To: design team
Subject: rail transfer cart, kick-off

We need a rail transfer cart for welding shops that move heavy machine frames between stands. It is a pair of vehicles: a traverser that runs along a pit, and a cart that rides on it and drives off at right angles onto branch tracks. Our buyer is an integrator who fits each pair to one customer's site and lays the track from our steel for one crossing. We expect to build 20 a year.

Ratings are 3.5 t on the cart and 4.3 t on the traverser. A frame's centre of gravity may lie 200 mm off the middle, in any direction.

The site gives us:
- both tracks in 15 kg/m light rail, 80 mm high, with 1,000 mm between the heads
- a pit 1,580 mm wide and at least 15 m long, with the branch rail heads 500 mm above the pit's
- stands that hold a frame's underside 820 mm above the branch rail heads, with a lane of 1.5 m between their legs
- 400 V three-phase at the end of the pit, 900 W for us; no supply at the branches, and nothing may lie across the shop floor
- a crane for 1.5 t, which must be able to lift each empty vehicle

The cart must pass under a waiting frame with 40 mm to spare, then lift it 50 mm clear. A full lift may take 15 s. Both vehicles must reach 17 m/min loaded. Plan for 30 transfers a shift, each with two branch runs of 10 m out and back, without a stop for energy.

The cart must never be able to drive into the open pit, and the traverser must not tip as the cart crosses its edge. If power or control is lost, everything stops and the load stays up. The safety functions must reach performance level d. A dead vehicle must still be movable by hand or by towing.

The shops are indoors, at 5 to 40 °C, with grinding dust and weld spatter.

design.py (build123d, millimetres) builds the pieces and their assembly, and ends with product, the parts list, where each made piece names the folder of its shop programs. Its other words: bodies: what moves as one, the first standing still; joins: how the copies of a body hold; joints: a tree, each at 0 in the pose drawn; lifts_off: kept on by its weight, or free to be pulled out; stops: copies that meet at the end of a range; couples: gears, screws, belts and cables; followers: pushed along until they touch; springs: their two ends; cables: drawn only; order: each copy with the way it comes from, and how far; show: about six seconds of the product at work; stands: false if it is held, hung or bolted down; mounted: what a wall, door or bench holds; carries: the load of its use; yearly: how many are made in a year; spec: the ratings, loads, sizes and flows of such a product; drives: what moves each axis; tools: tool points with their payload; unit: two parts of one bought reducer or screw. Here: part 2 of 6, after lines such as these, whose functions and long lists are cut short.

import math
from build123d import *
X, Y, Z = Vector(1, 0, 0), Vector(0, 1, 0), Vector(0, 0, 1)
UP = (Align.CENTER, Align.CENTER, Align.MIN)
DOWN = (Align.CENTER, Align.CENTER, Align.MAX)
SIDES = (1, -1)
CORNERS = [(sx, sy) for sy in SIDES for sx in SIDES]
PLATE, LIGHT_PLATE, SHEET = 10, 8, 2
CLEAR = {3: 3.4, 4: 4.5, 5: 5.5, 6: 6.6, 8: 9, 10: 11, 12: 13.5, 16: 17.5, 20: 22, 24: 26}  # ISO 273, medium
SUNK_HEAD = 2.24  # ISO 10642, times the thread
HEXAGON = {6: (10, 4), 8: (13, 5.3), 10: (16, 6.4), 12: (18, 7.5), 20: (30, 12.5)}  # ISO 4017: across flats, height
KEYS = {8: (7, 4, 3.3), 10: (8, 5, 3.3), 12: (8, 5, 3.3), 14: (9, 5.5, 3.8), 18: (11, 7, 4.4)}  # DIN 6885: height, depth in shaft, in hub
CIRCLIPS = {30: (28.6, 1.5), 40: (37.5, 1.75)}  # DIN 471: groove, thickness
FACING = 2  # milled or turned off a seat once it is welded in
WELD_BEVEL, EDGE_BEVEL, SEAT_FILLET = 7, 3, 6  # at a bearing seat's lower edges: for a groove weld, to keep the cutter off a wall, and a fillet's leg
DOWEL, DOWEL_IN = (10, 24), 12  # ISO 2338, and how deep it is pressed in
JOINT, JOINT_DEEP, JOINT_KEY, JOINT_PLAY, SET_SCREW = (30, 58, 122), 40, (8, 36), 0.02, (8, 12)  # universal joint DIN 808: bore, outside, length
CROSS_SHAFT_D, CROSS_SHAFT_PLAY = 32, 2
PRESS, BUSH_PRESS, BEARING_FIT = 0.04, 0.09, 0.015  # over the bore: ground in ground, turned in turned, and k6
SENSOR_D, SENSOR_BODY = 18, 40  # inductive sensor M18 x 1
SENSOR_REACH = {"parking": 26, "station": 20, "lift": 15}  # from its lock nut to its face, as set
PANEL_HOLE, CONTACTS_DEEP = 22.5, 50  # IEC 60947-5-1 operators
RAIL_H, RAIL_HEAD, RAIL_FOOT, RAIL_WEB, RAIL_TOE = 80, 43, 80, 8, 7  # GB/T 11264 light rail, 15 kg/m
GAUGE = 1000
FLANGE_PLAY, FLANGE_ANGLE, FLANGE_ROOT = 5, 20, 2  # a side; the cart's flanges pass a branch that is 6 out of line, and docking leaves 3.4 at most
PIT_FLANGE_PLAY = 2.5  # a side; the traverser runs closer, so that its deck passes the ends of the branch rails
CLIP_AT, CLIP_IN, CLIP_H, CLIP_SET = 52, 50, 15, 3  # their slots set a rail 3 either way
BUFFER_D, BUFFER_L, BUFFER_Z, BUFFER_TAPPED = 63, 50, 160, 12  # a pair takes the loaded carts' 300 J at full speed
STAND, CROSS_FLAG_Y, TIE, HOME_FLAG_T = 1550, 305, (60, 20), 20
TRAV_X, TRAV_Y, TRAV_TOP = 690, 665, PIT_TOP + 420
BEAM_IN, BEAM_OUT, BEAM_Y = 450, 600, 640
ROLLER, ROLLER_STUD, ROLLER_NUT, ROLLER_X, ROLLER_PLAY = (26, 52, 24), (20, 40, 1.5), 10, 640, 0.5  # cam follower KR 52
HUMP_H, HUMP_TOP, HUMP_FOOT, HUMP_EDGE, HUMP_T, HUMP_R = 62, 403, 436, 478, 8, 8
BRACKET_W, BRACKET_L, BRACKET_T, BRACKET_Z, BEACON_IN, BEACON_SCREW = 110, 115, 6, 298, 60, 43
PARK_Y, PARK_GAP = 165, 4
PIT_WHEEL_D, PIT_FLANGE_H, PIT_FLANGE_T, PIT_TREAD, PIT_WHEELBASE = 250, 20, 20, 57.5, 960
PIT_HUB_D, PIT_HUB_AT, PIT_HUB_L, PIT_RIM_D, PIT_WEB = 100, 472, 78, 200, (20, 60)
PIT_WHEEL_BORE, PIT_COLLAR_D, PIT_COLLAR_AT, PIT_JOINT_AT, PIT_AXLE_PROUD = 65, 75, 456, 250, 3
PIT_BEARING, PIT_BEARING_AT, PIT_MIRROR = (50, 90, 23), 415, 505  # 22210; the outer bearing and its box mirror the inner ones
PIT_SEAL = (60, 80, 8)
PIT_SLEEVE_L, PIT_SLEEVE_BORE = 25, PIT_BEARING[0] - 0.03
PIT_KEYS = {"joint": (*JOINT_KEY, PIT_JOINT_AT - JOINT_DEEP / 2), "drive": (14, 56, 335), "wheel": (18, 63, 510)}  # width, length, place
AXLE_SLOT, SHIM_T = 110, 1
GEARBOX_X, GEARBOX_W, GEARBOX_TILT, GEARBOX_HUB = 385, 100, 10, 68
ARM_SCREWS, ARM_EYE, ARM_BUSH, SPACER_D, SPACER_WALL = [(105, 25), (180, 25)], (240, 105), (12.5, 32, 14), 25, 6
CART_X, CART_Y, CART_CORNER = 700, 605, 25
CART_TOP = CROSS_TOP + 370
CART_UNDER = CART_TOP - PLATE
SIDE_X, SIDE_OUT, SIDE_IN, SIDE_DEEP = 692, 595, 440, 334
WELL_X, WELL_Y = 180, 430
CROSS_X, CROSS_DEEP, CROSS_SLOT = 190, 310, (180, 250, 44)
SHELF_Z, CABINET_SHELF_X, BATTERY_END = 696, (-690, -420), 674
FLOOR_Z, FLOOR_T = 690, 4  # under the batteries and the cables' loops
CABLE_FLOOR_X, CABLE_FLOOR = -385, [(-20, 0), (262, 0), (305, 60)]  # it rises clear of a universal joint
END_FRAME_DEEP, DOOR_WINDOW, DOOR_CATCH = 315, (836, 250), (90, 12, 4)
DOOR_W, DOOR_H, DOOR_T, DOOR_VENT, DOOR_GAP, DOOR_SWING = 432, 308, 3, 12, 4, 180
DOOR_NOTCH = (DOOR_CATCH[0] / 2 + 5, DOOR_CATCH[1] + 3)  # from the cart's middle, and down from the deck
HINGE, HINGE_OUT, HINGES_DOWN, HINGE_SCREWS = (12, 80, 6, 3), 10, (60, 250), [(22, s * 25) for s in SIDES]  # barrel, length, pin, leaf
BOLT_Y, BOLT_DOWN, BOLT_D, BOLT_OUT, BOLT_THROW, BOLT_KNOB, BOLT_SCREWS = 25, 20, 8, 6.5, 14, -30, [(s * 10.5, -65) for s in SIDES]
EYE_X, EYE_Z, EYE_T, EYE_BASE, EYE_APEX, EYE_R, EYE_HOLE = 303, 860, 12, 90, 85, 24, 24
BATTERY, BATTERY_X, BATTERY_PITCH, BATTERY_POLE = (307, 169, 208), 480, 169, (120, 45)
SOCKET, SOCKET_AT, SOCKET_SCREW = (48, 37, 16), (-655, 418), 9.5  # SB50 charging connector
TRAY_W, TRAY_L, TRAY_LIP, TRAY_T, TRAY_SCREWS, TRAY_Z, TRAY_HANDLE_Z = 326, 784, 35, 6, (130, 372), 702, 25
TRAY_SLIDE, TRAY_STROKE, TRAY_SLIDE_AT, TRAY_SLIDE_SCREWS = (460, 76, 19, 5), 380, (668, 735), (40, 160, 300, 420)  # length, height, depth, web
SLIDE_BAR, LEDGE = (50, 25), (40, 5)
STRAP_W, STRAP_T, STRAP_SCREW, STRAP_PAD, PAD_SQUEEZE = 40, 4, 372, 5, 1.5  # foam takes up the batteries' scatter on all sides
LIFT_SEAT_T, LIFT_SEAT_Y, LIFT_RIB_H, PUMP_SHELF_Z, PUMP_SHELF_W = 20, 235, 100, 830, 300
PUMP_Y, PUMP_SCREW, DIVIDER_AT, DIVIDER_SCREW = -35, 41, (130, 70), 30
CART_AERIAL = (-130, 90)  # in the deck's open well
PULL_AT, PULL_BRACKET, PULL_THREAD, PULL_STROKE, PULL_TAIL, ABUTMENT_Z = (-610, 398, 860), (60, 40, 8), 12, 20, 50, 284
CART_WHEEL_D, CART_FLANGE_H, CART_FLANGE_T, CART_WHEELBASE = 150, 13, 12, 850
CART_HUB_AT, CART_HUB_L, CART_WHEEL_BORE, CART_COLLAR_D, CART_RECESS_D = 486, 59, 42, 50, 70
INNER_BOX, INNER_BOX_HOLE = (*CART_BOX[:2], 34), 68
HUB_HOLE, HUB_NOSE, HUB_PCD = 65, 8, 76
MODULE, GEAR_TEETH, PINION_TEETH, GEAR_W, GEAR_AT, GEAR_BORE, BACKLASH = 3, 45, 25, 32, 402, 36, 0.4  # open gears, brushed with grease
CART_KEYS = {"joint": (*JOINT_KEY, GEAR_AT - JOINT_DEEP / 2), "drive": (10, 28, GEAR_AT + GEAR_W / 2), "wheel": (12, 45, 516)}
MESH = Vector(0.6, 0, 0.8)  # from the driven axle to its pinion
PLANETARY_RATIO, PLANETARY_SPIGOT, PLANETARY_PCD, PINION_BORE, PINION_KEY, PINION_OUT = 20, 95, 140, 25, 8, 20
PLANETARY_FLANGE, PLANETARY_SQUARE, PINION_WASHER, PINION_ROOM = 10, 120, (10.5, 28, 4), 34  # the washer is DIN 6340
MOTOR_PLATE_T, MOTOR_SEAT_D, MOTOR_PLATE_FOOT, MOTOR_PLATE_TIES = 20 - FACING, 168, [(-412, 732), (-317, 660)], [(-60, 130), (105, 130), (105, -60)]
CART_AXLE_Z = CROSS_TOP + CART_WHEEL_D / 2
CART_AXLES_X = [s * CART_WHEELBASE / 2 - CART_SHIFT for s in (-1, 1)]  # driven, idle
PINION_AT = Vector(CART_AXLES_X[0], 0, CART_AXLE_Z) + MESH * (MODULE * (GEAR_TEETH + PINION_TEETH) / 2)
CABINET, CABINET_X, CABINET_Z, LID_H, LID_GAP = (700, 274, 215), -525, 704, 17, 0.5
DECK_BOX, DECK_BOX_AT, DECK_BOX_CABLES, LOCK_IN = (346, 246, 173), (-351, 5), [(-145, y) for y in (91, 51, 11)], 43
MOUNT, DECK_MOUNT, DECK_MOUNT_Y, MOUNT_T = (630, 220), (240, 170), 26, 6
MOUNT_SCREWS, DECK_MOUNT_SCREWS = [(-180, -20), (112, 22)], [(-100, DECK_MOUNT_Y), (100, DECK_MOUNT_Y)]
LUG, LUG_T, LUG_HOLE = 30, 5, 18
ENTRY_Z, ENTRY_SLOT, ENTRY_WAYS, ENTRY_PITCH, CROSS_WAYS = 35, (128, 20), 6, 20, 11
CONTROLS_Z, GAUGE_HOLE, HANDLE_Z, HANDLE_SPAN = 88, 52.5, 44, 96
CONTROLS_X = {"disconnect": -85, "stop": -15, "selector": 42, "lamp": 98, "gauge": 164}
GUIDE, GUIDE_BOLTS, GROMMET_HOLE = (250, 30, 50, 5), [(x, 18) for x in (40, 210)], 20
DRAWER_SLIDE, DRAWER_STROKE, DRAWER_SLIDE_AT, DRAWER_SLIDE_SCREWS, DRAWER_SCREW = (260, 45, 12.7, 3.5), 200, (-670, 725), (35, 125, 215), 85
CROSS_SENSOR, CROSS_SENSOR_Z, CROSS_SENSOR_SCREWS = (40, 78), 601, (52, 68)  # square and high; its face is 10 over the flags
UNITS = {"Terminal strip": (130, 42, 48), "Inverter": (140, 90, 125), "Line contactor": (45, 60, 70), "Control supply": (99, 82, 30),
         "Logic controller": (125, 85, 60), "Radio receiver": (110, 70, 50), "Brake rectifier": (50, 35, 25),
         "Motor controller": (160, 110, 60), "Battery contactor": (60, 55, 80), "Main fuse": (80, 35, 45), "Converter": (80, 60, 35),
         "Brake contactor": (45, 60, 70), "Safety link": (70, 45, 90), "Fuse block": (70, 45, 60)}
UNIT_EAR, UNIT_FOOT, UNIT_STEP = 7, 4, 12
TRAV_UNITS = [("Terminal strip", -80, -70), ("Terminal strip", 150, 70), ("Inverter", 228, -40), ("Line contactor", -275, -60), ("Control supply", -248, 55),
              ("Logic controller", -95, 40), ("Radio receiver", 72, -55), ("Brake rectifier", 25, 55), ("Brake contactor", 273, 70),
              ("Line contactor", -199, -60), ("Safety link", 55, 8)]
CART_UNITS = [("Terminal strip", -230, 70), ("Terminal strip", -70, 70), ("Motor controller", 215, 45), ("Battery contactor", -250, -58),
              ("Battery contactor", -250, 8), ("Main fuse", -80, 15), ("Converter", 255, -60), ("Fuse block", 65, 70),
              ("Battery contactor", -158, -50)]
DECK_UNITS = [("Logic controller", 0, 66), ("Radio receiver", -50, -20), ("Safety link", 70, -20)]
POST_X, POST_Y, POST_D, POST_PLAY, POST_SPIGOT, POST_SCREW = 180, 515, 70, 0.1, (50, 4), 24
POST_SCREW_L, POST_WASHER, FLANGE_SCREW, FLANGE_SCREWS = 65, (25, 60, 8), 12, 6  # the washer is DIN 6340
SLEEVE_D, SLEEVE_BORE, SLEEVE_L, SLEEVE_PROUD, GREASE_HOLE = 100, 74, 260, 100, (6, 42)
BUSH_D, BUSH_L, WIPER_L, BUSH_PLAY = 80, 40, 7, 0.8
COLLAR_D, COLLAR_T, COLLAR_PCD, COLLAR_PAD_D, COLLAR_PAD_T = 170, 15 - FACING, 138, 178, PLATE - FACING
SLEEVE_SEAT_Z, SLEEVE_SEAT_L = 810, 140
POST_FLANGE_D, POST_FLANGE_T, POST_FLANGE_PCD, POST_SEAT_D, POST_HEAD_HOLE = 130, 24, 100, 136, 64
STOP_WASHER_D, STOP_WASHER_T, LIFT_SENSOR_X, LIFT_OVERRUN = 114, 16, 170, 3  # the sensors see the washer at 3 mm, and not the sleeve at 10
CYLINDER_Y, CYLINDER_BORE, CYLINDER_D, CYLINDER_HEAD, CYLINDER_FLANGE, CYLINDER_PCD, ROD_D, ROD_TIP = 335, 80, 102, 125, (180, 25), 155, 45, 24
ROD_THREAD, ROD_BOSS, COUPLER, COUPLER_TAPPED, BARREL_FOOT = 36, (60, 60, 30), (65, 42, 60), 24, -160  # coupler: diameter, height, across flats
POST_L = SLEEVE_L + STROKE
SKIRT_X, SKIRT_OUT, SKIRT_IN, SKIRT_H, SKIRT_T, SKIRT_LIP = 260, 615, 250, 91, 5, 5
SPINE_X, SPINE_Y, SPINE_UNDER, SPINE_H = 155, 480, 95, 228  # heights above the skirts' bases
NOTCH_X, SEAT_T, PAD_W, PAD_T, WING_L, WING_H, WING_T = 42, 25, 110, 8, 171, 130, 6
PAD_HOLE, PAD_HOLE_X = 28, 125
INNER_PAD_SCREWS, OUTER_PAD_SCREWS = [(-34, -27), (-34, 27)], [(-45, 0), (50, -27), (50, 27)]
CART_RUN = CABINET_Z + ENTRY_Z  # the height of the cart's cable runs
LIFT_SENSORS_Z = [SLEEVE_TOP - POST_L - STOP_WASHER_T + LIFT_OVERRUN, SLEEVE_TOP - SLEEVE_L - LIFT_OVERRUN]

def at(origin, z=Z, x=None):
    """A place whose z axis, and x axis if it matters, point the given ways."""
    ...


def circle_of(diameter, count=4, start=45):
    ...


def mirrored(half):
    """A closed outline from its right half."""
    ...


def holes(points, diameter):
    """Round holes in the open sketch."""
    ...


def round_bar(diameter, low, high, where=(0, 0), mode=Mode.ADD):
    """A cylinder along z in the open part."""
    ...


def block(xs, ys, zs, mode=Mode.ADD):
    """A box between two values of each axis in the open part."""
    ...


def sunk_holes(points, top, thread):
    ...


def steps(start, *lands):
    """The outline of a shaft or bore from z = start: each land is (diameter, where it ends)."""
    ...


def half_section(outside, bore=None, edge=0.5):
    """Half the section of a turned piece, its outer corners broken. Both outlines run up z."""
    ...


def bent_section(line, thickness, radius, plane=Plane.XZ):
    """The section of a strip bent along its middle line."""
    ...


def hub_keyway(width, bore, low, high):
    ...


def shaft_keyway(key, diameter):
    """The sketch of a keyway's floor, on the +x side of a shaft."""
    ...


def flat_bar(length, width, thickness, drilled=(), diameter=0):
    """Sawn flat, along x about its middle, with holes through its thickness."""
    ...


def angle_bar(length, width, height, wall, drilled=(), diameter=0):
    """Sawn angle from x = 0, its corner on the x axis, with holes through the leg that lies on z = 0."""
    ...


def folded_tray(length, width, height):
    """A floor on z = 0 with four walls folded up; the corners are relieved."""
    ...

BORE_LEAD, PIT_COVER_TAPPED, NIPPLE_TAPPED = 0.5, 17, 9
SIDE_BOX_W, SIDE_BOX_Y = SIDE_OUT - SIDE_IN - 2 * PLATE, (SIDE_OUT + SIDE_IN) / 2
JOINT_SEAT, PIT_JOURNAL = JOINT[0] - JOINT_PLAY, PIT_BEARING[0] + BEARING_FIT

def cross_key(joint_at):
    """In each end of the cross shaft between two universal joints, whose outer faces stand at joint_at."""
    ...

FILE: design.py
def cross_shaft(joint_at):
    """Takes half the torque to the far wheel, and no weight."""
    width, length, place = cross_key(joint_at)
    end, shoulder = place + JOINT_DEEP / 2, place - JOINT_DEEP / 2
    with BuildPart() as shaft:
        revolve(half_section(steps(-end, (JOINT_SEAT, -shoulder), (CROSS_SHAFT_D, shoulder), (JOINT_SEAT, end))), Axis.Z)
        for s in SIDES:
            extrude(shaft_keyway((width, length, s * place), JOINT[0]), amount=10, mode=Mode.SUBTRACT)
    return shaft.part


def make_pit_cross_shaft():
    return cross_shaft(PIT_JOINT_AT)


def make_cart_cross_shaft():
    return cross_shaft(GEAR_AT)


def make_spacer_sleeve():
    """Shrunk on behind a driven axle's inner bearing; the cover's seal runs on it."""
    with BuildPart() as sleeve:
        revolve(half_section(steps(0, (PIT_SEAL[0], PIT_SLEEVE_L)), steps(0, (PIT_SLEEVE_BORE, PIT_SLEEVE_L)), 1), Axis.Z)
    return sleeve.part


def flange_lead(height):
    return (height - FLANGE_ROOT) * math.tan(math.radians(FLANGE_ANGLE))


def flanged_rim(diameter, height, back, root, front):
    """The outline of a wheel's rim: a tapered flange, its root filled in, and the tread."""
    tread = diameter / 2
    return [(tread + height, back), (tread + height, root - flange_lead(height)), (tread + FLANGE_ROOT, root), (tread, root + FLANGE_ROOT), (tread, front)]


PIT_ROOT = GAUGE / 2 - PIT_FLANGE_PLAY - PIT_HUB_AT
PIT_RIM = (PIT_ROOT - PIT_FLANGE_T, PIT_ROOT + PIT_TREAD)


def pit_wheel_dishes(stock=0):
    """The two cast hollows between hub and rim, with their draft."""
    hub, rim, draft = PIT_HUB_D / 2, PIT_RIM_D / 2, 0.15
    with BuildSketch(Plane.XZ, mode=Mode.PRIVATE) as dishes:
        for floor, face in zip(PIT_WEB, (-stock, PIT_RIM[1] + stock)):
            lean = draft * abs(face - floor)
            corners = [(hub - lean, face), (rim + lean, face), (rim, floor), (hub, floor)]
            Polygon(*(corners if face < floor else corners[::-1]), align=None)
        fillet([v for v in dishes.vertices() if any(abs(v.Y - z) < 0.01 for z in PIT_WEB)], 8)
    return dishes.sketch


def pit_wheel_section():
    web, (back, front) = PIT_HUB_D / 2 + 10, PIT_RIM
    outside = [(web, 0), (web, back), *flanged_rim(PIT_WHEEL_D, PIT_FLANGE_H, back, PIT_ROOT, front), (web, front), (web, PIT_HUB_L)]
    return half_section(outside, steps(0, (PIT_WHEEL_BORE, PIT_HUB_L)), 2)


def make_pit_wheel():
    with BuildPart() as wheel:
        revolve(pit_wheel_section(), Axis.Z)
        revolve(pit_wheel_dishes(), Axis.Z, mode=Mode.SUBTRACT)
        hub_keyway(PIT_KEYS["wheel"][0], PIT_WHEEL_BORE, 0, PIT_HUB_L)
    return wheel.part


def make_cart_wheel():
    root = GAUGE / 2 - FLANGE_PLAY - CART_HUB_AT
    back = root - CART_FLANGE_T
    with BuildPart() as wheel:
        outside = flanged_rim(CART_WHEEL_D, CART_FLANGE_H, back, root, CART_HUB_L)
        revolve(half_section(outside, steps(back, (CART_RECESS_D, 0), (CART_WHEEL_BORE, CART_HUB_L)), 1.2), Axis.Z)
        hub_keyway(CART_KEYS["wheel"][0], CART_WHEEL_BORE, back, CART_HUB_L)
    return wheel.part


def gear_blank(teeth, bore):
    return half_section(steps(0, (MODULE * (teeth + 2), GEAR_W)), steps(0, (bore, GEAR_W)))


def spur_gear(teeth, bore, key):
    """Involute teeth of 20 degrees, one of them on +x."""
    pitch = MODULE * teeth / 2
    base, root, tip = pitch * math.cos(math.radians(20)), pitch - 1.25 * MODULE, pitch + 1.1 * MODULE
    roll = lambda r: math.tan(math.acos(min(base / r, 1))) - math.acos(min(base / r, 1))
    half_gap = lambda r: (math.pi * MODULE + BACKLASH) / (4 * pitch) - roll(pitch) + roll(r)
    start = max(base, root)
    radii = [start + (tip - start) * (k / 6) ** 1.5 for k in range(7)]
    flank = lambda s, rs: [(r * math.cos(half_gap(r)), s * r * math.sin(half_gap(r))) for r in rs]
    with BuildSketch() as gap:
        with BuildLine():
            for s in SIDES:
                Spline(*flank(s, radii))
            floor = [start, root] if start > root else [root]
            Polyline(*flank(1, floor), *flank(-1, floor[::-1]))
            Line(*flank(1, [tip]), *flank(-1, [tip]))
        make_face()
    with BuildPart() as gear:
        revolve(gear_blank(teeth, bore), Axis.Z)
        with BuildSketch(), PolarLocations(0, teeth, 180 / teeth):
            add(gap.sketch)
        extrude(amount=GEAR_W, mode=Mode.SUBTRACT)
        hub_keyway(key, bore, 0, GEAR_W)
    return gear.part


def make_axle_gear():
    return spur_gear(GEAR_TEETH, GEAR_BORE, CART_KEYS["drive"][0])


def make_pinion():
    return spur_gear(PINION_TEETH, PINION_BORE, PINION_KEY)


def make_torque_arm():
    with BuildPart() as arm:
        with BuildSketch() as outline:
            Polygon(*ARM_SCREWS, ARM_EYE, align=None)
            offset(amount=ARM_BUSH[1] / 2 + 12)
            holes(ARM_SCREWS, CLEAR[10])
            holes([ARM_EYE], ARM_BUSH[1])
        extrude(amount=PLATE)
    return arm.part


TORQUE_BUSH_X = GEARBOX_X + (PLATE - ARM_BUSH[2]) / 2


def make_torque_spacer():
    with BuildPart() as spacer:
        with BuildSketch():
            Circle(SPACER_D / 2)
            holes([(0, 0)], SPACER_D - 2 * SPACER_WALL)
        extrude(amount=BEAM_IN - TORQUE_BUSH_X - ARM_BUSH[2])
    return spacer.part


# ================================================================ upper cart's frame

POSTS = [(sx * POST_X, sy * POST_Y) for sx, sy in CORNERS]
DECK_BOX_FRAME = Location((*DECK_BOX_AT, CART_TOP), (0, 0, -90))
CART_CABINET_FRAME = Location((CABINET_X, 0, CABINET_Z), (0, 0, -90))


def plan_of(frame, points):
    return [tuple((frame * Pos(*p)).position)[:2] for p in points]


def make_cart_deck():
    with BuildPart() as deck:
        with BuildSketch():
            RectangleRounded(2 * CART_X, 2 * CART_Y, CART_CORNER)
            RectangleRounded(2 * WELL_X, 2 * WELL_Y, 10, mode=Mode.SUBTRACT)
            holes(POSTS, SLEEVE_D + 1)
            holes([(x + u, y + v) for x, y in POSTS for u, v in circle_of(COLLAR_PCD)], 10)
            holes(plan_of(DECK_BOX_FRAME, DECK_MOUNT_SCREWS), 8)
            holes(plan_of(DECK_BOX_FRAME, DECK_BOX_CABLES), GROMMET_HOLE + 10)
        extrude(amount=PLATE)
    return deck.part


def make_side_plate():
    axles = [(x, CART_AXLE_Z - CART_UNDER) for x in CART_AXLES_X]
    with BuildPart() as plate:
        with BuildSketch():
            Rectangle(2 * SIDE_X, SIDE_DEEP, align=(Align.CENTER, Align.MAX))
            holes(axles, HUB_HOLE)
            holes([(x + u, z + v) for x, z in axles for u, v in circle_of(HUB_PCD)], 4)
        extrude(amount=PLATE)
    return plate.part


def inner_plate(driven):
    """Its cut-outs end above the seats' undersides, so that the lower fillet lies clear of the inner boxes."""
    with BuildPart() as plate:
        with BuildSketch():
            Rectangle(2 * SIDE_X, SIDE_DEEP, align=(Align.CENTER, Align.MAX))
            with Locations(*[(x, CART_AXLE_Z + INNER_BOX[0] / 2 + SHIM_T + SEAT_FILLET - CART_UNDER) for x in CART_AXLES_X]):
                Rectangle(INNER_BOX[1] + 6, SIDE_DEEP, align=(Align.CENTER, Align.MAX), mode=Mode.SUBTRACT)
            if driven:
                holes([(PINION_AT.X, PINION_AT.Z - CART_UNDER)], PINION_ROOM)
                holes([(LIFT_SENSOR_X, height - CART_UNDER) for height in LIFT_SENSORS_Z], SENSOR_D)
        extrude(amount=PLATE)
    return plate.part


def make_inner_plate():
    return inner_plate(False)


def make_drive_plate():
    return inner_plate(True)


MESH_ANGLE = math.degrees(math.atan2(MESH.Z, MESH.X))
MOTOR_PLATE_SCREWS = circle_of(PLANETARY_PCD, start=MESH_ANGLE + 45)


def make_motor_plate():
    """About the pinion. Its seat is sunk and bored in the welded frame, in one setting with the bearing seats."""
    foot = MOTOR_PLATE_FOOT
    corners = [(-CROSS_X - PLATE, CART_UNDER), (foot[0][0], CART_UNDER), *foot, (-CROSS_X - PLATE, foot[1][1])]
    with BuildPart() as plate:
        with BuildSketch(Plane.XY.offset(-FACING)):
            Polygon(*[(x - PINION_AT.X, z - PINION_AT.Z) for x, z in corners], align=None)
            holes([(0, 0)], PLANETARY_SPIGOT)
            holes(MOTOR_PLATE_SCREWS, 10)
            holes(MOTOR_PLATE_TIES, CLEAR[6])  # for cable ties
        extrude(amount=MOTOR_PLATE_T + FACING)
        round_bar(MOTOR_SEAT_D, -FACING, 0, mode=Mode.SUBTRACT)
        chamfer(plate.edges().filter_by(GeomType.CIRCLE).filter_by(lambda edge: abs(2 * edge.radius - PLANETARY_SPIGOT) < 0.01).sort_by(Axis.Z)[0], BORE_LEAD)
    return plate.part


DOOR_FACE, DOOR_EDGE = BATTERY_END + LIGHT_PLATE, DOOR_W + DOOR_GAP / 2


def make_end_cap():
    return flat_bar(SIDE_BOX_W, SIDE_DEEP, PLATE)


def make_hinge_cap():
    screws = [(DOOR_EDGE + y - SIDE_BOX_Y, SIDE_DEEP / 2 - down + z) for down in HINGES_DOWN for y, z in HINGE_SCREWS]
    return flat_bar(SIDE_BOX_W, SIDE_DEEP, PLATE, screws, 5)


def make_cross_plate():
    """The tab below passes over the parking sensor; one of the two plates carries the cross sensor."""
    tab = CART_UNDER - (TRAV_TOP + HUMP_H - HUMP_T + SENSOR_REACH["parking"] + PARK_GAP)
    with BuildPart() as plate:
        with BuildSketch():
            Rectangle(2 * SIDE_IN, CROSS_DEEP, align=(Align.CENTER, Align.MAX))
            with Locations((PARK_Y, 0)):
                Rectangle(50, tab, align=(Align.CENTER, Align.MAX))
            with Locations(*[(s * CROSS_SLOT[0], CART_RUN - CART_UNDER) for s in SIDES]):
                SlotOverall(*CROSS_SLOT[1:], mode=Mode.SUBTRACT)
            holes([(CROSS_FLAG_Y, CROSS_SENSOR_Z + z - CART_UNDER) for z in CROSS_SENSOR_SCREWS], 5)
        extrude(amount=PLATE)
    return plate.part


CABLE_FLOOR_L = -CROSS_X - PLATE - CABLE_FLOOR_X


def make_cable_floor():
    """The loops behind the cabinet lie on it, clear of the cross shaft and the hump."""
    with BuildPart() as floor:
        extrude(bent_section(CABLE_FLOOR, FLOOR_T, FLOOR_T, Plane.YZ), amount=CABLE_FLOOR_L / 2, both=True)
    return floor.part


def make_lift_seat():
    with BuildPart() as seat:
        with BuildSketch():
            with Locations((0, LIFT_SEAT_Y - CYLINDER_Y)):
                Rectangle(2 * CROSS_X, SIDE_IN - LIFT_SEAT_Y, align=(Align.CENTER, Align.MIN))
            holes([(0, 0)], CYLINDER_D + 2)
            holes(circle_of(CYLINDER_PCD), 12)
        extrude(amount=LIFT_SEAT_T)
    return seat.part


def make_lift_rib():
    return flat_bar(2 * CROSS_X, LIFT_RIB_H, PLATE)


PUMP_SCREWS = [(s * PUMP_SCREW, PUMP_Y) for s in SIDES]
DIVIDER_SCREWS = [(DIVIDER_AT[0], DIVIDER_AT[1] + s * DIVIDER_SCREW) for s in SIDES]
AERIAL_SCREWS = [(CART_AERIAL[0], CART_AERIAL[1] + s * BEACON_SCREW) for s in SIDES]
SOCKET_SCREWS = [(SOCKET_AT[0], SOCKET_AT[1] + s * SOCKET_SCREW) for s in SIDES]


def make_pump_shelf():
    with BuildPart() as shelf:
        with BuildSketch():
            Rectangle(2 * CROSS_X, PUMP_SHELF_W)
            holes(PUMP_SCREWS + DIVIDER_SCREWS, CLEAR[8])
            holes(AERIAL_SCREWS, 4)
        extrude(amount=LIGHT_PLATE)
    return shelf.part


def make_sleeve_seat():
    return flat_bar(SLEEVE_SEAT_L, SIDE_BOX_W, PLATE, [(0, POST_Y - SIDE_BOX_Y)], SLEEVE_D + 1)


GUIDE_Y = CABINET[0] / 2 + DRAWER_SLIDE[2]
GUIDES = [at((DRAWER_SLIDE_AT[0] + GUIDE[0] * (s < 0), s * GUIDE_Y, SHELF_Z), Z, s * X) for s in SIDES]


def make_cabinet_shelf():
    (low, high), gear = CABINET_SHELF_X, MODULE * (GEAR_TEETH + 2) / 2
    bolts = [point for guide in GUIDES for point in plan_of(guide, GUIDE_BOLTS)]
    with BuildPart() as shelf:
        with BuildSketch():
            with Locations((low, 0)):
                Rectangle(high - low, 2 * SIDE_IN, align=(Align.MIN, Align.CENTER))
            with Locations((CART_AXLES_X[0], 6 - GEAR_AT)):
                Rectangle(2 * gear + 12, SIDE_IN, align=(Align.CENTER, Align.MAX), mode=Mode.SUBTRACT)  # clears the axle gear
            holes(bolts, CLEAR[6])
            holes(SOCKET_SCREWS, 3)
        extrude(amount=LIGHT_PLATE)
    return shelf.part


def make_cabinet_guide():
    with BuildPart() as guide:
        add(angle_bar(*GUIDE, GUIDE_BOLTS, 6))
        with Locations(*[at((x, 0, DRAWER_SLIDE_AT[1] - SHELF_Z), -Y) for x in DRAWER_SLIDE_SCREWS]):
            Hole(2.5, depth=GUIDE[3])
    return guide.part


TRAY_HOLES = [(sx * TRAY_SCREWS[0], sy * TRAY_SCREWS[1]) for sx, sy in CORNERS]
STRAP_HOLES = [(0, s * STRAP_SCREW) for s in SIDES]
TRAY_SLIDE_Y = SIDE_IN - SLIDE_BAR[1]


def make_battery_shelf():
    return flat_bar(BATTERY_END - CROSS_X - PLATE, 2 * SIDE_IN, FLOOR_T)


def make_slide_bar():
    """Stands a slide off the inner plate, so that the tray passes the open door."""
    return flat_bar(TRAY_SLIDE[0], *SLIDE_BAR, [(x - TRAY_SLIDE[0] / 2, 0) for x in TRAY_SLIDE_SCREWS], 6)


def make_door_frame():
    with BuildPart() as frame:
        with BuildSketch():
            Rectangle(2 * SIDE_IN, END_FRAME_DEEP, align=(Align.CENTER, Align.MAX))
            with Locations((0, FLOOR_Z - CART_UNDER)):
                Rectangle(*DOOR_WINDOW, align=(Align.CENTER, Align.MIN), mode=Mode.SUBTRACT)
        extrude(amount=LIGHT_PLATE)
    return frame.part


def make_bolt_catch():
    return flat_bar(*DOOR_CATCH)


def make_release_bracket():
    return flat_bar(*PULL_BRACKET, [(PULL_AT[1] - SIDE_IN + PULL_BRACKET[0] / 2, 0)], PULL_THREAD)


def make_battery_door():
    """From its hinged edge; the notch in its free corner passes the bolts' catch. The other door is the same, turned over."""
    with BuildPart() as door:
        with BuildSketch():
            with Locations((0, -3)):
                RectangleRounded(DOOR_W, DOOR_H, 3, align=(Align.MAX, Align.MAX))
            with Locations((-DOOR_EDGE, 0)):
                RectangleRounded(2 * DOOR_NOTCH[0], 2 * DOOR_NOTCH[1], 3, mode=Mode.SUBTRACT)
            with Locations((-DOOR_W / 2, -DOOR_H / 2)), GridLocations(110, 60, 3, 3):
                Circle(DOOR_VENT / 2, mode=Mode.SUBTRACT)
            holes([(BOLT_Y - DOOR_EDGE + x, y - BOLT_DOWN) for x, y in BOLT_SCREWS], 4)
        extrude(amount=DOOR_T)
    return door.part


def make_lifting_eye():
    with BuildPart() as eye:
        with BuildSketch() as outline:
            Polygon((0, -EYE_BASE / 2), (EYE_APEX, 0), (0, EYE_BASE / 2), align=None)
            fillet(outline.vertices().sort_by(Axis.X)[-1], EYE_R)
            holes([(EYE_APEX - EYE_R / math.sin(math.atan2(EYE_BASE / 2, EYE_APEX)), 0)], EYE_HOLE)
        extrude(amount=EYE_T)
    return eye.part


def make_traverser_eye():
    """Stands on the deck, in line with the inner beam's web."""
    return make_lifting_eye()


TRAY_LINE = mirrored([((TRAY_W - TRAY_T) / 2, TRAY_LIP), ((TRAY_W - TRAY_T) / 2, TRAY_T / 2)])
STRAP_SIDE, STRAP_UNDER = 2 * BATTERY_PITCH + STRAP_T / 2 + STRAP_PAD - PAD_SQUEEZE, BATTERY[2] + STRAP_PAD - PAD_SQUEEZE
STRAP_LINE = mirrored([(STRAP_SCREW + 16, STRAP_T / 2), (STRAP_SIDE, STRAP_T / 2), (STRAP_SIDE, STRAP_UNDER + STRAP_T / 2)])


def make_battery_tray():
    with BuildPart() as tray:
        extrude(bent_section(TRAY_LINE, TRAY_T, TRAY_T), amount=TRAY_L / 2, both=True)
        for point, diameter in [(p, CLEAR[6]) for p in TRAY_HOLES] + [(p, 6) for p in STRAP_HOLES]:
            round_bar(diameter, 0, TRAY_T, point, Mode.SUBTRACT)
        with Locations(*[at((TRAY_W / 2 - TRAY_T, s * HANDLE_SPAN / 2, TRAY_HANDLE_Z), -X) for s in SIDES]):
            CounterSinkHole(CLEAR[4] / 2, SUNK_HEAD * 2, depth=TRAY_T, counter_sink_angle=90)
    return tray.part


def make_battery_strap():
    with BuildPart() as strap:
        extrude(bent_section(STRAP_LINE, STRAP_T, STRAP_T, Plane.YZ), amount=STRAP_W / 2, both=True)
        for point in STRAP_HOLES:
            round_bar(CLEAR[6], 0, STRAP_T, point, Mode.SUBTRACT)
    return strap.part


# ================================================================ cabinets: x along them, the front toward -y

def entries(units):
    """A cable entry stands in the wall behind each terminal strip."""
    return [at((x, math.copysign(CABINET[1] / 2, y), ENTRY_Z), Y * math.copysign(1, y)) for name, x, y in units if name == "Terminal strip"]


def cabinet_front(x, z):
    return at((x, -CABINET[1] / 2, z), -Y)


def cabinet(units, wall_holes=()):
    with BuildPart() as body:
        add(folded_tray(*CABINET))
        for place in entries(units):
            with BuildSketch(Plane(place)):
                SlotOverall(*ENTRY_SLOT)
            extrude(amount=-SHEET, mode=Mode.SUBTRACT)
        for place, diameter in wall_holes:
            with Locations(place):
                Hole(diameter / 2, depth=SHEET)
        for point in MOUNT_SCREWS:
            round_bar(CLEAR[6], 0, SHEET, point, Mode.SUBTRACT)
    return body.part


def make_traverser_cabinet():
    return cabinet(TRAV_UNITS)


DRAWER_HOLES = [at((sx * CABINET[0] / 2, sy * DRAWER_SCREW, DRAWER_SLIDE_AT[1] - CABINET_Z), sx * X) for sx, sy in CORNERS]


def make_cart_cabinet():
    controls = [(cabinet_front(x, CONTROLS_Z), GAUGE_HOLE if name == "gauge" else PANEL_HOLE) for name, x in CONTROLS_X.items()]
    handle = [(cabinet_front(s * HANDLE_SPAN / 2, HANDLE_Z), CLEAR[4]) for s in SIDES]
    return cabinet(CART_UNITS, controls + handle + [(place, CLEAR[5]) for place in DRAWER_HOLES])


def make_deck_box():
    with BuildPart() as box:
        add(folded_tray(*DECK_BOX))
        for point, diameter in [(p, GROMMET_HOLE) for p in DECK_BOX_CABLES] + [(p, CLEAR[8]) for p in DECK_MOUNT_SCREWS]:
            round_bar(diameter, 0, SHEET, point, Mode.SUBTRACT)
    return box.part


def lid(size, screws):
    """Drawn upside down; it laps over the walls."""
    lap = 2 * (2 * SHEET + LID_GAP)
    with BuildPart() as cover:
        add(folded_tray(size[0] + lap, size[1] + lap, LID_H))
        for point in screws:
            round_bar(CLEAR[5], 0, SHEET, point, Mode.SUBTRACT)
    return cover.part

LID_SCREWS = [(s * (CABINET[0] / 2 - SHEET - LUG_HOLE), 0) for s in SIDES]
LOCK = (0, SHEET + LOCK_IN - DECK_BOX[1] / 2)


def make_cabinet_lid():
    return lid(CABINET, LID_SCREWS)


def make_deck_box_lid():
    return lid(DECK_BOX, [LOCK])


def make_lid_lug():
    return angle_bar(LUG, LUG, LUG, LUG_T, [(LUG / 2, LUG_HOLE)], 5)


def make_lock_lug():
    return angle_bar(LUG, 2 * LUG, LUG, LUG_T, [(LUG / 2, LOCK_IN)], 5)


def unit_screws(units):
    return [(x + s * (UNITS[name][0] / 2 + UNIT_EAR), y) for name, x, y in units for s in SIDES]


def mounting_plate(size, middle, units, screws, screw_hole):
    with BuildPart() as plate:
        with BuildSketch():
            with Locations((0, middle)):
                RectangleRounded(*size, 5)
            holes(unit_screws(units), 4)
            holes(screws, screw_hole)
        extrude(amount=MOUNT_T)
    return plate.part


def make_traverser_mounting_plate():
    return mounting_plate(MOUNT, 0, TRAV_UNITS, MOUNT_SCREWS, 6)


def make_cart_mounting_plate():
    return mounting_plate(MOUNT, 0, CART_UNITS, MOUNT_SCREWS, 6)


def make_deck_mounting_plate():
    return mounting_plate(DECK_MOUNT, DECK_MOUNT_Y, DECK_UNITS, DECK_MOUNT_SCREWS, CLEAR[8])


# ================================================================ lift guides

def make_guide_sleeve():
    """Its seats are bored, and its collar is faced, once the two are welded."""
    bore = steps(0, (BUSH_D, BUSH_L), (SLEEVE_BORE, SLEEVE_L - BUSH_L - WIPER_L), (BUSH_D, SLEEVE_L))
    with BuildPart() as sleeve:
        revolve(half_section(steps(0, (SLEEVE_D, SLEEVE_L)), bore, 1), Axis.Z)
        with Locations(at((SLEEVE_D / 2, 0, SLEEVE_L - SLEEVE_PROUD + GREASE_HOLE[1]), X)):
            Hole(GREASE_HOLE[0] / 2, depth=SLEEVE_D / 2)
    return sleeve.part


def make_sleeve_collar():
    with BuildPart() as collar:
        with BuildSketch():
            Circle(COLLAR_D / 2)
            holes([(0, 0)], SLEEVE_D + 0.4)
        extrude(amount=COLLAR_T)
        sunk_holes(circle_of(COLLAR_PCD), COLLAR_T, 10)
    return collar.part


def make_collar_pad():
    """The four pads are faced and tapped on the welded deck, in one setting."""
    with BuildPart() as pad:
        with BuildSketch():
            Circle(COLLAR_PAD_D / 2)
            holes([(0, 0)], SLEEVE_D + 1)
            holes(circle_of(COLLAR_PCD), 10)
        extrude(amount=COLLAR_PAD_T)
    return pad.part


def make_guide_bush():
    with BuildPart() as bush:
        revolve(half_section(steps(0, (BUSH_D + BUSH_PRESS, BUSH_L)), steps(0, (POST_D + BUSH_PLAY, BUSH_L)), 1), Axis.Z)
    return bush.part


POST_TAPPED = {12: 30, POST_SCREW: 42}


def make_post():
    top = POST_L + POST_SPIGOT[1] - 0.5
    with BuildPart() as post:
        revolve(half_section(steps(0, (POST_D - POST_PLAY, POST_L), (POST_SPIGOT[0] - 0.05, top)), edge=1), Axis.Z)
        round_bar(12, 0, POST_TAPPED[12], mode=Mode.SUBTRACT)
        round_bar(POST_SCREW, top - POST_TAPPED[POST_SCREW], top, mode=Mode.SUBTRACT)
    return post.part


FLANGE_SCREW_SEAT, FLANGE_SCREW_ROOM = 13, 20
FLANGE_HOLES = circle_of(POST_FLANGE_PCD, FLANGE_SCREWS, 180 / FLANGE_SCREWS)


def post_flange_section():
    recess = [*steps(0, POST_SPIGOT), (0, POST_SPIGOT[1]), (0, POST_FLANGE_T)]
    return half_section(steps(0, (POST_FLANGE_D, POST_FLANGE_T)), recess)


def make_post_flange():
    """The rated load, 250 off centre and braked, bends each post with 2.5 kN m. The post's screw, grade 12.9, is tightened to 290 kN on the bench,
    with the flange held by its holes; its washer presses with 240 MPa. Once settled it keeps the shoulder shut up to 3.5 kN m,
    and the flange's screws, at 35 kN each, keep the seat shut up to 4.2 kN m."""
    with BuildPart() as flange:
        revolve(post_flange_section(), Axis.Z)
        round_bar(CLEAR[POST_SCREW], 0, POST_FLANGE_T, mode=Mode.SUBTRACT)
        with Locations(*[at((*p, 0), -Z) for p in FLANGE_HOLES]):
            CounterBoreHole(CLEAR[FLANGE_SCREW] / 2, FLANGE_SCREW_ROOM / 2, FLANGE_SCREW_SEAT)
    return flange.part


def make_stop_washer():
    with BuildPart() as washer:
        with BuildSketch():
            Circle(STOP_WASHER_D / 2)
            holes([(0, 0)], CLEAR[12])
        extrude(amount=STOP_WASHER_T)
    return washer.part


# ================================================================ cradle; upright plates stand on the skirts' bases

HEAD_IN = SPINE_Y - PLATE
SKIRT_FOOT_X, SKIRT_FOOT_Y = SKIRT_X - SKIRT_LIP, SKIRT_OUT - SKIRT_LIP
FRONT_SLOPE = Vector(0, SPINE_Y - SKIRT_FOOT_Y, SKIRT_H)
SIDE_SLOPE = Vector(SPINE_X - SKIRT_FOOT_X, 0, SKIRT_H)
WING_SLOPE = Vector(WING_L - 4, 0, WING_H)


BASE_POSTS = [(s * POST_X, POST_Y - CYLINDER_Y) for s in SIDES]
BASE_VENTS = [(s * POST_X, y) for s in SIDES for y in (-40, 70)] + [(s * 60, 210) for s in SIDES]
BASE_SCREWS = [(x + u, y + v) for x, y in BASE_POSTS for u, v in FLANGE_HOLES]


def make_skirt_base():
    """The seats of the posts' flanges are sunk and tapped in the welded cradle, all four in one setting."""
    with BuildPart() as base:
        with BuildSketch(Plane.XY.offset(-FACING)):
            with Locations((0, SKIRT_IN - CYLINDER_Y)):
                Rectangle(2 * SKIRT_X, SKIRT_OUT - SKIRT_IN, align=(Align.CENTER, Align.MIN))
            holes([(0, 0)], ROD_TIP + 2)
            holes(BASE_POSTS, POST_HEAD_HOLE)
            holes(BASE_SCREWS, FLANGE_SCREW)
            holes(BASE_VENTS, CLEAR[6])  # they vent the skirt
        extrude(amount=PLATE + FACING)
        for point in BASE_POSTS:
            round_bar(POST_SEAT_D, -FACING, 0, point, Mode.SUBTRACT)
    return base.part


def make_spine_side():
    leg, top = SKIRT_IN + LIGHT_PLATE, SPINE_H - PLATE
    with BuildPart() as side:
        with BuildSketch():
            Polygon(*mirrored([(leg, SPINE_UNDER), (leg, 0), (HEAD_IN, 0), (HEAD_IN, top)]), align=None)
        extrude(amount=PLATE)
    return side.part


def make_spine_top():
    return flat_bar(2 * SPINE_X, 2 * HEAD_IN, PLATE)


def make_spine_bottom():
    return flat_bar(2 * (SPINE_X - PLATE), 2 * (SKIRT_IN + LIGHT_PLATE), LIGHT_PLATE, [(0, 0)], 12)  # the hole vents the box


def make_head_plate():
    with BuildPart() as plate:
        with BuildSketch():
            Polygon(*mirrored([(SPINE_X, 0), (SPINE_X, SPINE_H + SEAT_T), (NOTCH_X, SPINE_H + SEAT_T), (NOTCH_X, SPINE_H)]), align=None)
        extrude(amount=PLATE)
    return plate.part


def make_rod_boss():
    return flat_bar(*ROD_BOSS, [(0, 0)], ROD_TIP)


def make_head_rib():
    """Stands astride the rod's boss, and takes the cylinder's thrust to the spine."""
    with BuildPart() as rib:
        with BuildSketch():
            Rectangle(2 * (SPINE_X - PLATE), SPINE_H - PLATE, align=(Align.CENTER, Align.MIN))
            Rectangle(ROD_BOSS[0] + 1, ROD_BOSS[2], align=(Align.CENTER, Align.MIN), mode=Mode.SUBTRACT)
            holes([(0, 160)], 20)
        extrude(amount=PLATE)
    return rib.part


def make_skirt_back():
    with BuildPart() as plate:
        with BuildSketch():
            Polygon(*mirrored([(SKIRT_FOOT_X, 0), (SPINE_X, SKIRT_H), (SPINE_X, SPINE_UNDER)]), align=None)
        extrude(amount=LIGHT_PLATE)
    return plate.part


def make_skirt_front():
    with BuildPart() as plate:
        with BuildSketch():
            Polygon(*mirrored([(SKIRT_FOOT_X, 0), (SPINE_X, FRONT_SLOPE.length)]), align=None)
        extrude(amount=SKIRT_T)
    return plate.part


def make_skirt_side():
    with BuildPart() as plate:
        with BuildSketch():
            Polygon((0, 0), (SKIRT_FOOT_Y - SKIRT_IN, 0), (SPINE_Y - SKIRT_IN, SIDE_SLOPE.length), (0, SIDE_SLOPE.length), align=None)
        extrude(amount=SKIRT_T)
    return plate.part


INNER_PAD_L = SPINE_X - NOTCH_X
INNER_PAD_X, OUTER_PAD_X, PAD_Y = (SPINE_X + NOTCH_X) / 2, SPINE_X + WING_L / 2, SPINE_Y - PAD_W / 2


def make_pad_seat():
    with BuildPart() as seat:
        Box(INNER_PAD_L, PAD_W - PLATE, SEAT_T, align=UP)
        for x, y in INNER_PAD_SCREWS:
            round_bar(8, 0, SEAT_T, (x, y + PLATE / 2), Mode.SUBTRACT)
    return seat.part


def make_wing_bar():
    return flat_bar(WING_L, PAD_W, SEAT_T, OUTER_PAD_SCREWS, 8)


def make_wing_gusset():
    with BuildPart() as gusset:
        with BuildSketch():
            Polygon((0, 0), (0, -WING_H), (WING_SLOPE.X, 0), align=None)
        extrude(amount=LIGHT_PLATE)
    return gusset.part


WING_W = PAD_W - 4 - 2 * LIGHT_PLATE
WING_CUTS = (WING_T * WING_H / WING_SLOPE.X, WING_T * WING_SLOPE.X / WING_H)  # short of the spine, and of the bar


def make_wing_web():
    return flat_bar(WING_SLOPE.length - sum(WING_CUTS), WING_W, WING_T, [(-60, 0)], 8)  # the hole vents the wing


def pad(length, screws, spigot_hole=None):
    with BuildPart() as plate:
        with BuildSketch():
            RectangleRounded(length - 1, PAD_W, 3)
            if spigot_hole:
                holes([spigot_hole], PAD_HOLE)
        extrude(amount=PAD_T)
        sunk_holes(screws, PAD_T, 8)
    return plate.part


def make_inner_pad():
    return pad(INNER_PAD_L, INNER_PAD_SCREWS, (PAD_HOLE_X - INNER_PAD_X, 0))


def make_outer_pad():
    return pad(WING_L, OUTER_PAD_SCREWS)


# ================================================================ bought: fasteners and machine elements

def make_screw(standard, thread, length):
    """The head stands on z = 0, or ends there if it is countersunk or has none."""
    with BuildPart() as screw:
        round_bar(thread, -length, 0)
        chamfer(screw.edges().group_by(Axis.Z)[0], min(0.12 * thread, 0.6))
        if standard == "ISO4017":
            with BuildSketch():
                RegularPolygon(HEXAGON[thread][0] / 2, 6, major_radius=False)
            extrude(amount=HEXAGON[thread][1])
            return screw.part
        top = {"ISO4762": thread, "ISO7380": 0.55 * thread, "ISO10642": 0, "ISO4026": 0}[standard]
        if standard == "ISO4762":
            round_bar({3: 5.5, 4: 7, 5: 8.5, 6: 10, 8: 13, 10: 16, 12: 18, 16: 24, 20: 30, 24: 36}[thread], 0, top)
        elif standard == "ISO7380":
            Cone(0.875 * thread, 0.45 * thread, top, align=UP)
        elif standard == "ISO10642":
            Cone(thread / 2, SUNK_HEAD * thread / 2, (SUNK_HEAD - 1) * thread / 2, align=DOWN)
        with BuildSketch(Plane.XY.offset(top)):
            RegularPolygon((0.4 if standard == "ISO4762" else 0.31) * thread, 6, major_radius=False)
        extrude(amount=-0.42 * thread, mode=Mode.SUBTRACT)
    return screw.part


def make_nut(thread, height):
    with BuildPart() as nut:
        with BuildSketch():
            RegularPolygon(HEXAGON[thread][0] / 2, 6, major_radius=False)
            holes([(0, 0)], thread)
        extrude(amount=height)
    return nut.part


def make_ring(bore, diameter, width, edge=0.3):
    with BuildPart() as ring:
        revolve(half_section(steps(0, (diameter, width)), steps(0, (bore, width)), edge), Axis.Z)
    return ring.part


def make_key(width, length):
    with BuildPart() as key:
        with BuildSketch():
            SlotOverall(length, width)
        extrude(amount=KEYS[width][0])
    return key.part


def make_circlip(shaft):
    groove, thickness = CIRCLIPS[shaft]
    with BuildPart() as clip:
        with BuildSketch():
            with Locations((-0.8, 0)):
                Circle(groove / 2 + 2.8)
            with Locations((groove / 2 + 1.5, 0)):
                RectangleRounded(7, 12, 2)
            holes([(0, 0)], groove)
            holes([(groove / 2 + 2.5, s * 3.5) for s in SIDES], 2)
            Rectangle(groove, 2, align=(Align.MIN, Align.CENTER), mode=Mode.SUBTRACT)
        extrude(amount=thickness)
    return clip.part


def make_dowel():
    with BuildPart() as dowel:
        revolve(half_section(steps(0, DOWEL), edge=1), Axis.Z)
    return dowel.part


SET_SCREWS = [at((-JOINT_SEAT / 2 - SET_SCREW[1], 0, z), -X) for z in (JOINT_DEEP / 2 - JOINT[2], -JOINT_DEEP / 2)]


def make_universal_joint():
    """Ends on z = 0; its forks and cross lie under a rubber boot."""
    bore, diameter, length = JOINT
    fold = (length - 2 * JOINT_DEEP) / 8
    boot = [(diameter / 2 - 4 * (k % 2), JOINT_DEEP - length + k * fold) for k in range(9)]
    with BuildPart() as joint:
        revolve(half_section([(diameter / 2, -length), *boot, (diameter / 2, 0)], edge=1), Axis.Z)
        for low in (-length, -JOINT_DEEP):
            round_bar(bore + JOINT_PLAY, low, low + JOINT_DEEP, mode=Mode.SUBTRACT)
            hub_keyway(JOINT_KEY[0], bore, low, low + JOINT_DEEP)
        with Locations(*SET_SCREWS):
            Cylinder(SET_SCREW[0] / 2, 2 * SET_SCREW[1] + 4, mode=Mode.SUBTRACT)
    return joint.part


def make_seal(bore, diameter, width):
    """A lip seal or wiper, its back on z = 0."""
    r, R = bore / 2, diameter / 2
    with BuildPart() as seal:
        with BuildSketch(Plane.XZ):
            Polygon((r + 1, 0), (R, 0), (R, width), (R - 1.5, width), (R - 1.5, 2), (r + 2.5, 2), (r + 2, width - 1), (r, width - 1), (r, width - 2.5), align=None)
        revolve(axis=Axis.Z)
    return seal.part


def make_bearing_cap(diameter, width):
    """Closes a bearing's housing; its hollow side lies on z = 0."""
    with BuildPart() as cap:
        round_bar(diameter, 0, width)
        round_bar(diameter - 6, 0, width - 1.2, mode=Mode.SUBTRACT)
    return cap.part


def make_oiler():
    """Pressed in flush, with its ball just under z = 0."""
    with BuildPart() as oiler:
        round_bar(GREASE_HOLE[0], -6, 0)
        round_bar(3, -0.8, 0, mode=Mode.SUBTRACT)
    return oiler.part


def raceway(size):
    return (size[0] + 3.4 * size[1]) / 8.8


def make_bearing_outer(size):
    _, diameter, width = size
    with BuildPart() as ring:
        add(make_ring(size[0], diameter, width, 1))
        with Locations((0, 0, width / 2)):
            Sphere(raceway(size), mode=Mode.SUBTRACT)
    return ring.part


def make_bearing_inner(size):
    """The inner ring with its two rows of barrel rollers, each row drawn as a band."""
    bore, _, width = size
    with BuildPart() as ring:
        with Locations((0, 0, width / 2)):
            Sphere(raceway(size) - 0.04)
        round_bar(2 * raceway(size), 1.5, width - 1.5, mode=Mode.INTERSECT)
        with BuildSketch(Plane.XY.offset(width / 2 - 1)):
            Circle(raceway(size))
            holes([(0, 0)], bore + 12)
        extrude(amount=2, mode=Mode.SUBTRACT)
        round_bar(bore + 6, 0, width, mode=Mode.SUBTRACT)
        add(make_ring(bore, bore + 10, width, 1))
    return ring.part


def make_grease_nipple():
    with BuildPart() as nipple:
        revolve(half_section([(4, -5.5), (4, 0), (3, 0), (3, 3), (2.45, 4.4), (2.45, 5.8), (3.25, 6.8), (3.25, 7.9), (1.6, 10.5)]), Axis.Z)
        with BuildSketch():
            RegularPolygon(4.5, 6, major_radius=False)
        extrude(amount=3)
    return nipple.part


def make_clamp_collar():
    with BuildPart() as collar:
        add(make_ring(PIT_BEARING[0], 78, 18))
        block((0, 40), (-1, 1), (0, 18), Mode.SUBTRACT)
        with Locations(at((32, -11, 9), Y)):
            Cylinder(4, 22, align=UP)  # its screw, across the slit
    return collar.part


ROLLER_FACE = 1  # the ring's height over the stud's shoulder


def make_roller_stud():
    """Its shoulder stands on z = 0; the needles between it and its ring aren't drawn."""
    (bore, _, width), (shank, length, _) = ROLLER, ROLLER_STUD
    top = width + 2 * ROLLER_FACE
    with BuildPart() as stud:
        lands = [(shank, 0), (bore + 10, ROLLER_FACE - 0.1), (bore - 0.05, top - ROLLER_FACE + 0.1), (bore + 10, top)]
        revolve(half_section(steps(-length, *lands)), Axis.Z)
        with BuildSketch(Plane.XY.offset(top)):
            RegularPolygon(5, 6, major_radius=False)
        extrude(amount=-6, mode=Mode.SUBTRACT)
    return stud.part


def make_rail(length):
    half = [(RAIL_FOOT / 2, 0), (RAIL_FOOT / 2, RAIL_TOE), (RAIL_FOOT / 2 - 10, RAIL_TOE), (RAIL_WEB / 2, 15), (RAIL_WEB / 2, RAIL_H - 25),
            (RAIL_HEAD / 2, RAIL_H - 20), (RAIL_HEAD / 2, RAIL_H)]
    with BuildPart() as rail:
        with BuildSketch(Plane.YZ) as section:
            Polygon(*mirrored(half), align=None)
            fillet(section.vertices().group_by(Axis.Y)[-1], 7)
        extrude(amount=length / 2, both=True)
        with Locations(*[at((s * (length / 2 - x), 0, 40), Y) for s in SIDES for x in (42, 118)]):
            Cylinder(8, RAIL_WEB, mode=Mode.SUBTRACT)  # fishplate holes
    return rail.part


def make_rail_clip():
    heel = CLIP_AT - RAIL_FOOT / 2
    with BuildPart() as clip:
        with BuildSketch(Plane.XZ):
            Polygon((-18, 0), (heel, 0), (heel, RAIL_TOE), (heel + 10, RAIL_TOE), (heel + 10, 12), (heel, CLIP_H), (-18, CLIP_H), align=None)
        extrude(amount=22, both=True)
        with BuildSketch():
            SlotOverall(CLEAR[10] + 2 * CLIP_SET, CLEAR[10])
        extrude(amount=CLIP_H, mode=Mode.SUBTRACT)
    return clip.part


def make_buffer():
    with BuildPart() as buffer:
        revolve(half_section(steps(0, (BUFFER_D, BUFFER_L)), edge=2), Axis.Z)
        round_bar(10, 0, BUFFER_TAPPED, mode=Mode.SUBTRACT)
    return buffer.part


# ================================================================ bought: slides, hinges and bolts
# A slide opens toward +x from x = 0, its back on z = 0. Its middle rail, balls and locks aren't drawn

def slide_track(size, play):
    """The section in which the moving rail runs, with a vee on each flank."""
    _, height, depth, web = size
    low, high, flank = web + 1, depth - 1.5, 0.38 * height - play
    return mirrored([(flank, low), (flank + 2, (low + high) / 2), (flank, high)])


def make_slide(size, stroke, screws, thread):
    length, height, depth, web = size
    with BuildPart() as slide:
        with BuildSketch(Plane.YZ):
            Rectangle(height, depth - 1.5, align=(Align.CENTER, Align.MIN))
        extrude(amount=-length)
        with BuildSketch(Plane.YZ):
            Polygon(*slide_track(size, 0), align=None)
            with Locations((0, web)):
                Rectangle(0.76 * height, 1, align=(Align.CENTER, Align.MIN))
        extrude(amount=3 - length, mode=Mode.SUBTRACT)
        block((stroke + 13 - length, stroke + 23 - length), (-4, 4), (web, web + 3.5))  # the stop that the rail meets when it is out
        sunk_holes([(-x, 0) for x in screws], web, thread)
    return slide.part


def slide_rail(size, screws):
    """The moving rail, in the open part; the slide's screws are driven through its holes."""
    length, _, depth, web = size
    with BuildSketch(Plane.YZ, mode=Mode.PRIVATE) as section:
        track = slide_track(size, 0.1)
        Polygon(*track[:3], (track[2][0], depth), (track[3][0], depth), *track[3:], align=None)
    extrude(section.sketch, amount=3 - length)
    block((13 - length, 0), (-5, 5), (web, web + 4), Mode.SUBTRACT)
    for x in screws:
        round_bar(15, web, 2 * depth, (-x, 0), Mode.SUBTRACT)


DRAWER_TAPPED = [(DRAWER_SLIDE_AT[0] - CABINET_X + s * DRAWER_SCREW, 0) for s in SIDES]
LEDGE_TOP = TRAY_Z - TRAY_SLIDE_AT[1]
LEDGE_HOLES = [(BATTERY_X + x - TRAY_SLIDE_AT[0], TRAY_SLIDE_Y - TRAY_SCREWS[1]) for x in (-TRAY_SCREWS[0], 0, TRAY_SCREWS[0])]


def make_drawer_rail():
    with BuildPart() as rail:
        slide_rail(DRAWER_SLIDE, DRAWER_SLIDE_SCREWS)
        for point in DRAWER_TAPPED:
            round_bar(5, 0, DRAWER_SLIDE[2], point, Mode.SUBTRACT)
    return rail.part


def make_tray_rail(up):
    """With the ledge that the tray lies on; up is the sense of y that points up."""
    depth, (reach, thickness), run = TRAY_SLIDE[2], LEDGE, [LEDGE_HOLES[1][0] + s * TRAY_W / 2 for s in SIDES]
    with BuildPart() as rail:
        block(run, (up * (LEDGE_TOP - thickness), up * -10), (depth - 1, depth + 3))
        block(run, (up * (LEDGE_TOP - thickness), up * LEDGE_TOP), (depth, depth + reach))
        slide_rail(TRAY_SLIDE, TRAY_SLIDE_SCREWS)
        for (x, z), diameter in zip(LEDGE_HOLES, (6, 10, 6)):  # the middle one clears the strap's screw
            with Locations(at((x, up * LEDGE_TOP, z), up * Y)):
                Hole(diameter / 2, depth=thickness)
    return rail.part


def make_hinge_leaf():
    """The fixed half, with the pin along z; it lies on a face at x = -leaf, and runs toward +y."""
    barrel, length, pin, leaf = HINGE
    with BuildPart() as half:
        block((-leaf, 0), (0, 34), (-length / 2, length / 2))
        round_bar(barrel, -length / 2, length / 2)
        round_bar(barrel + 0.6, -length / 4, length / 4, mode=Mode.SUBTRACT)
        round_bar(pin, -length / 4, length / 4)
        with Locations(*[at((0, y, z), X) for y, z in HINGE_SCREWS]):
            Hole(CLEAR[5] / 2, depth=leaf)
    return half.part


def make_hinge_knuckle():
    """The door's half; its neck meets the fixed leaf when the door has swung right round."""
    barrel, length, pin, leaf = HINGE
    span = (0.1 - length / 4, length / 4 - 0.1)
    with BuildPart() as half:
        round_bar(barrel, *span)
        block((-HINGE_OUT, 0), (-10, -4), span)
        block((-HINGE_OUT, leaf - HINGE_OUT), (-30, -4), span)
        round_bar(pin + 0.1, *span, mode=Mode.SUBTRACT)
    return half.part


def make_bolt_case():
    """Hangs from y = 0; the ends of its slot stop the knob. Its spring isn't drawn."""
    with BuildPart() as case:
        block((-15, 15), (-90, 0), (0, 2))
        with Locations(at((0, 0, BOLT_OUT), -Y)):
            Cylinder(BOLT_OUT - 0.5, 90, align=UP)
            Cylinder(BOLT_D / 2 + 0.1, 88, align=UP, mode=Mode.SUBTRACT)
        block((-2.6, 2.6), (BOLT_KNOB - BOLT_THROW - 2.5, BOLT_KNOB + 2.5), (BOLT_OUT, 2 * BOLT_OUT), Mode.SUBTRACT)
        for point in BOLT_SCREWS:
            round_bar(CLEAR[4], 0, 2, point, Mode.SUBTRACT)
    return case.part


def make_door_bolt():
    with BuildPart() as bolt:
        with Locations(at((0, BOLT_DOWN - 2, BOLT_OUT), -Y)):
            Cylinder(BOLT_D / 2, 72, align=UP)
        chamfer(bolt.edges().filter_by(GeomType.CIRCLE), 1)
        round_bar(5, BOLT_OUT, 14, (0, BOLT_KNOB))
        round_bar(10, 14, 20, (0, BOLT_KNOB))
    return bolt.part


PULL_ROD, PULL_COLLAR, PULL_NECK, PULL_HEAD = 6, (8, 4), 10, 6


def make_release_bush():
    """Screwed in up to its hexagon on z = 0; the Bowden cable's sheath is crimped in its tail."""
    with BuildPart() as bush:
        revolve(half_section(steps(-PULL_TAIL, (PULL_THREAD - 2, -PULL_STROKE), (PULL_THREAD, 0))), Axis.Z)
        with BuildSketch():
            RegularPolygon(HEXAGON[PULL_THREAD][0] / 2, 6, major_radius=False)
        extrude(amount=PULL_HEAD)
        round_bar(PULL_ROD + 0.1, -PULL_NECK, PULL_HEAD, mode=Mode.SUBTRACT)
        round_bar(PULL_COLLAR[0] + 0.1, -PULL_NECK - PULL_STROKE - PULL_COLLAR[1] - 1, -PULL_NECK, mode=Mode.SUBTRACT)
    return bush.part


def make_release_handle():
    """Pulled with 60 N, and locked by a quarter turn; its lock isn't drawn."""
    collar, grip = -PULL_NECK - PULL_STROKE, PULL_HEAD + 28
    with BuildPart() as handle:
        revolve(half_section(steps(collar - PULL_COLLAR[1], (PULL_COLLAR[0], collar), (PULL_ROD, PULL_HEAD), (PULL_THREAD, grip))), Axis.Z)
        with Locations(at((0, 0, grip), Y)):
            Cylinder(7, 60)
    return handle.part
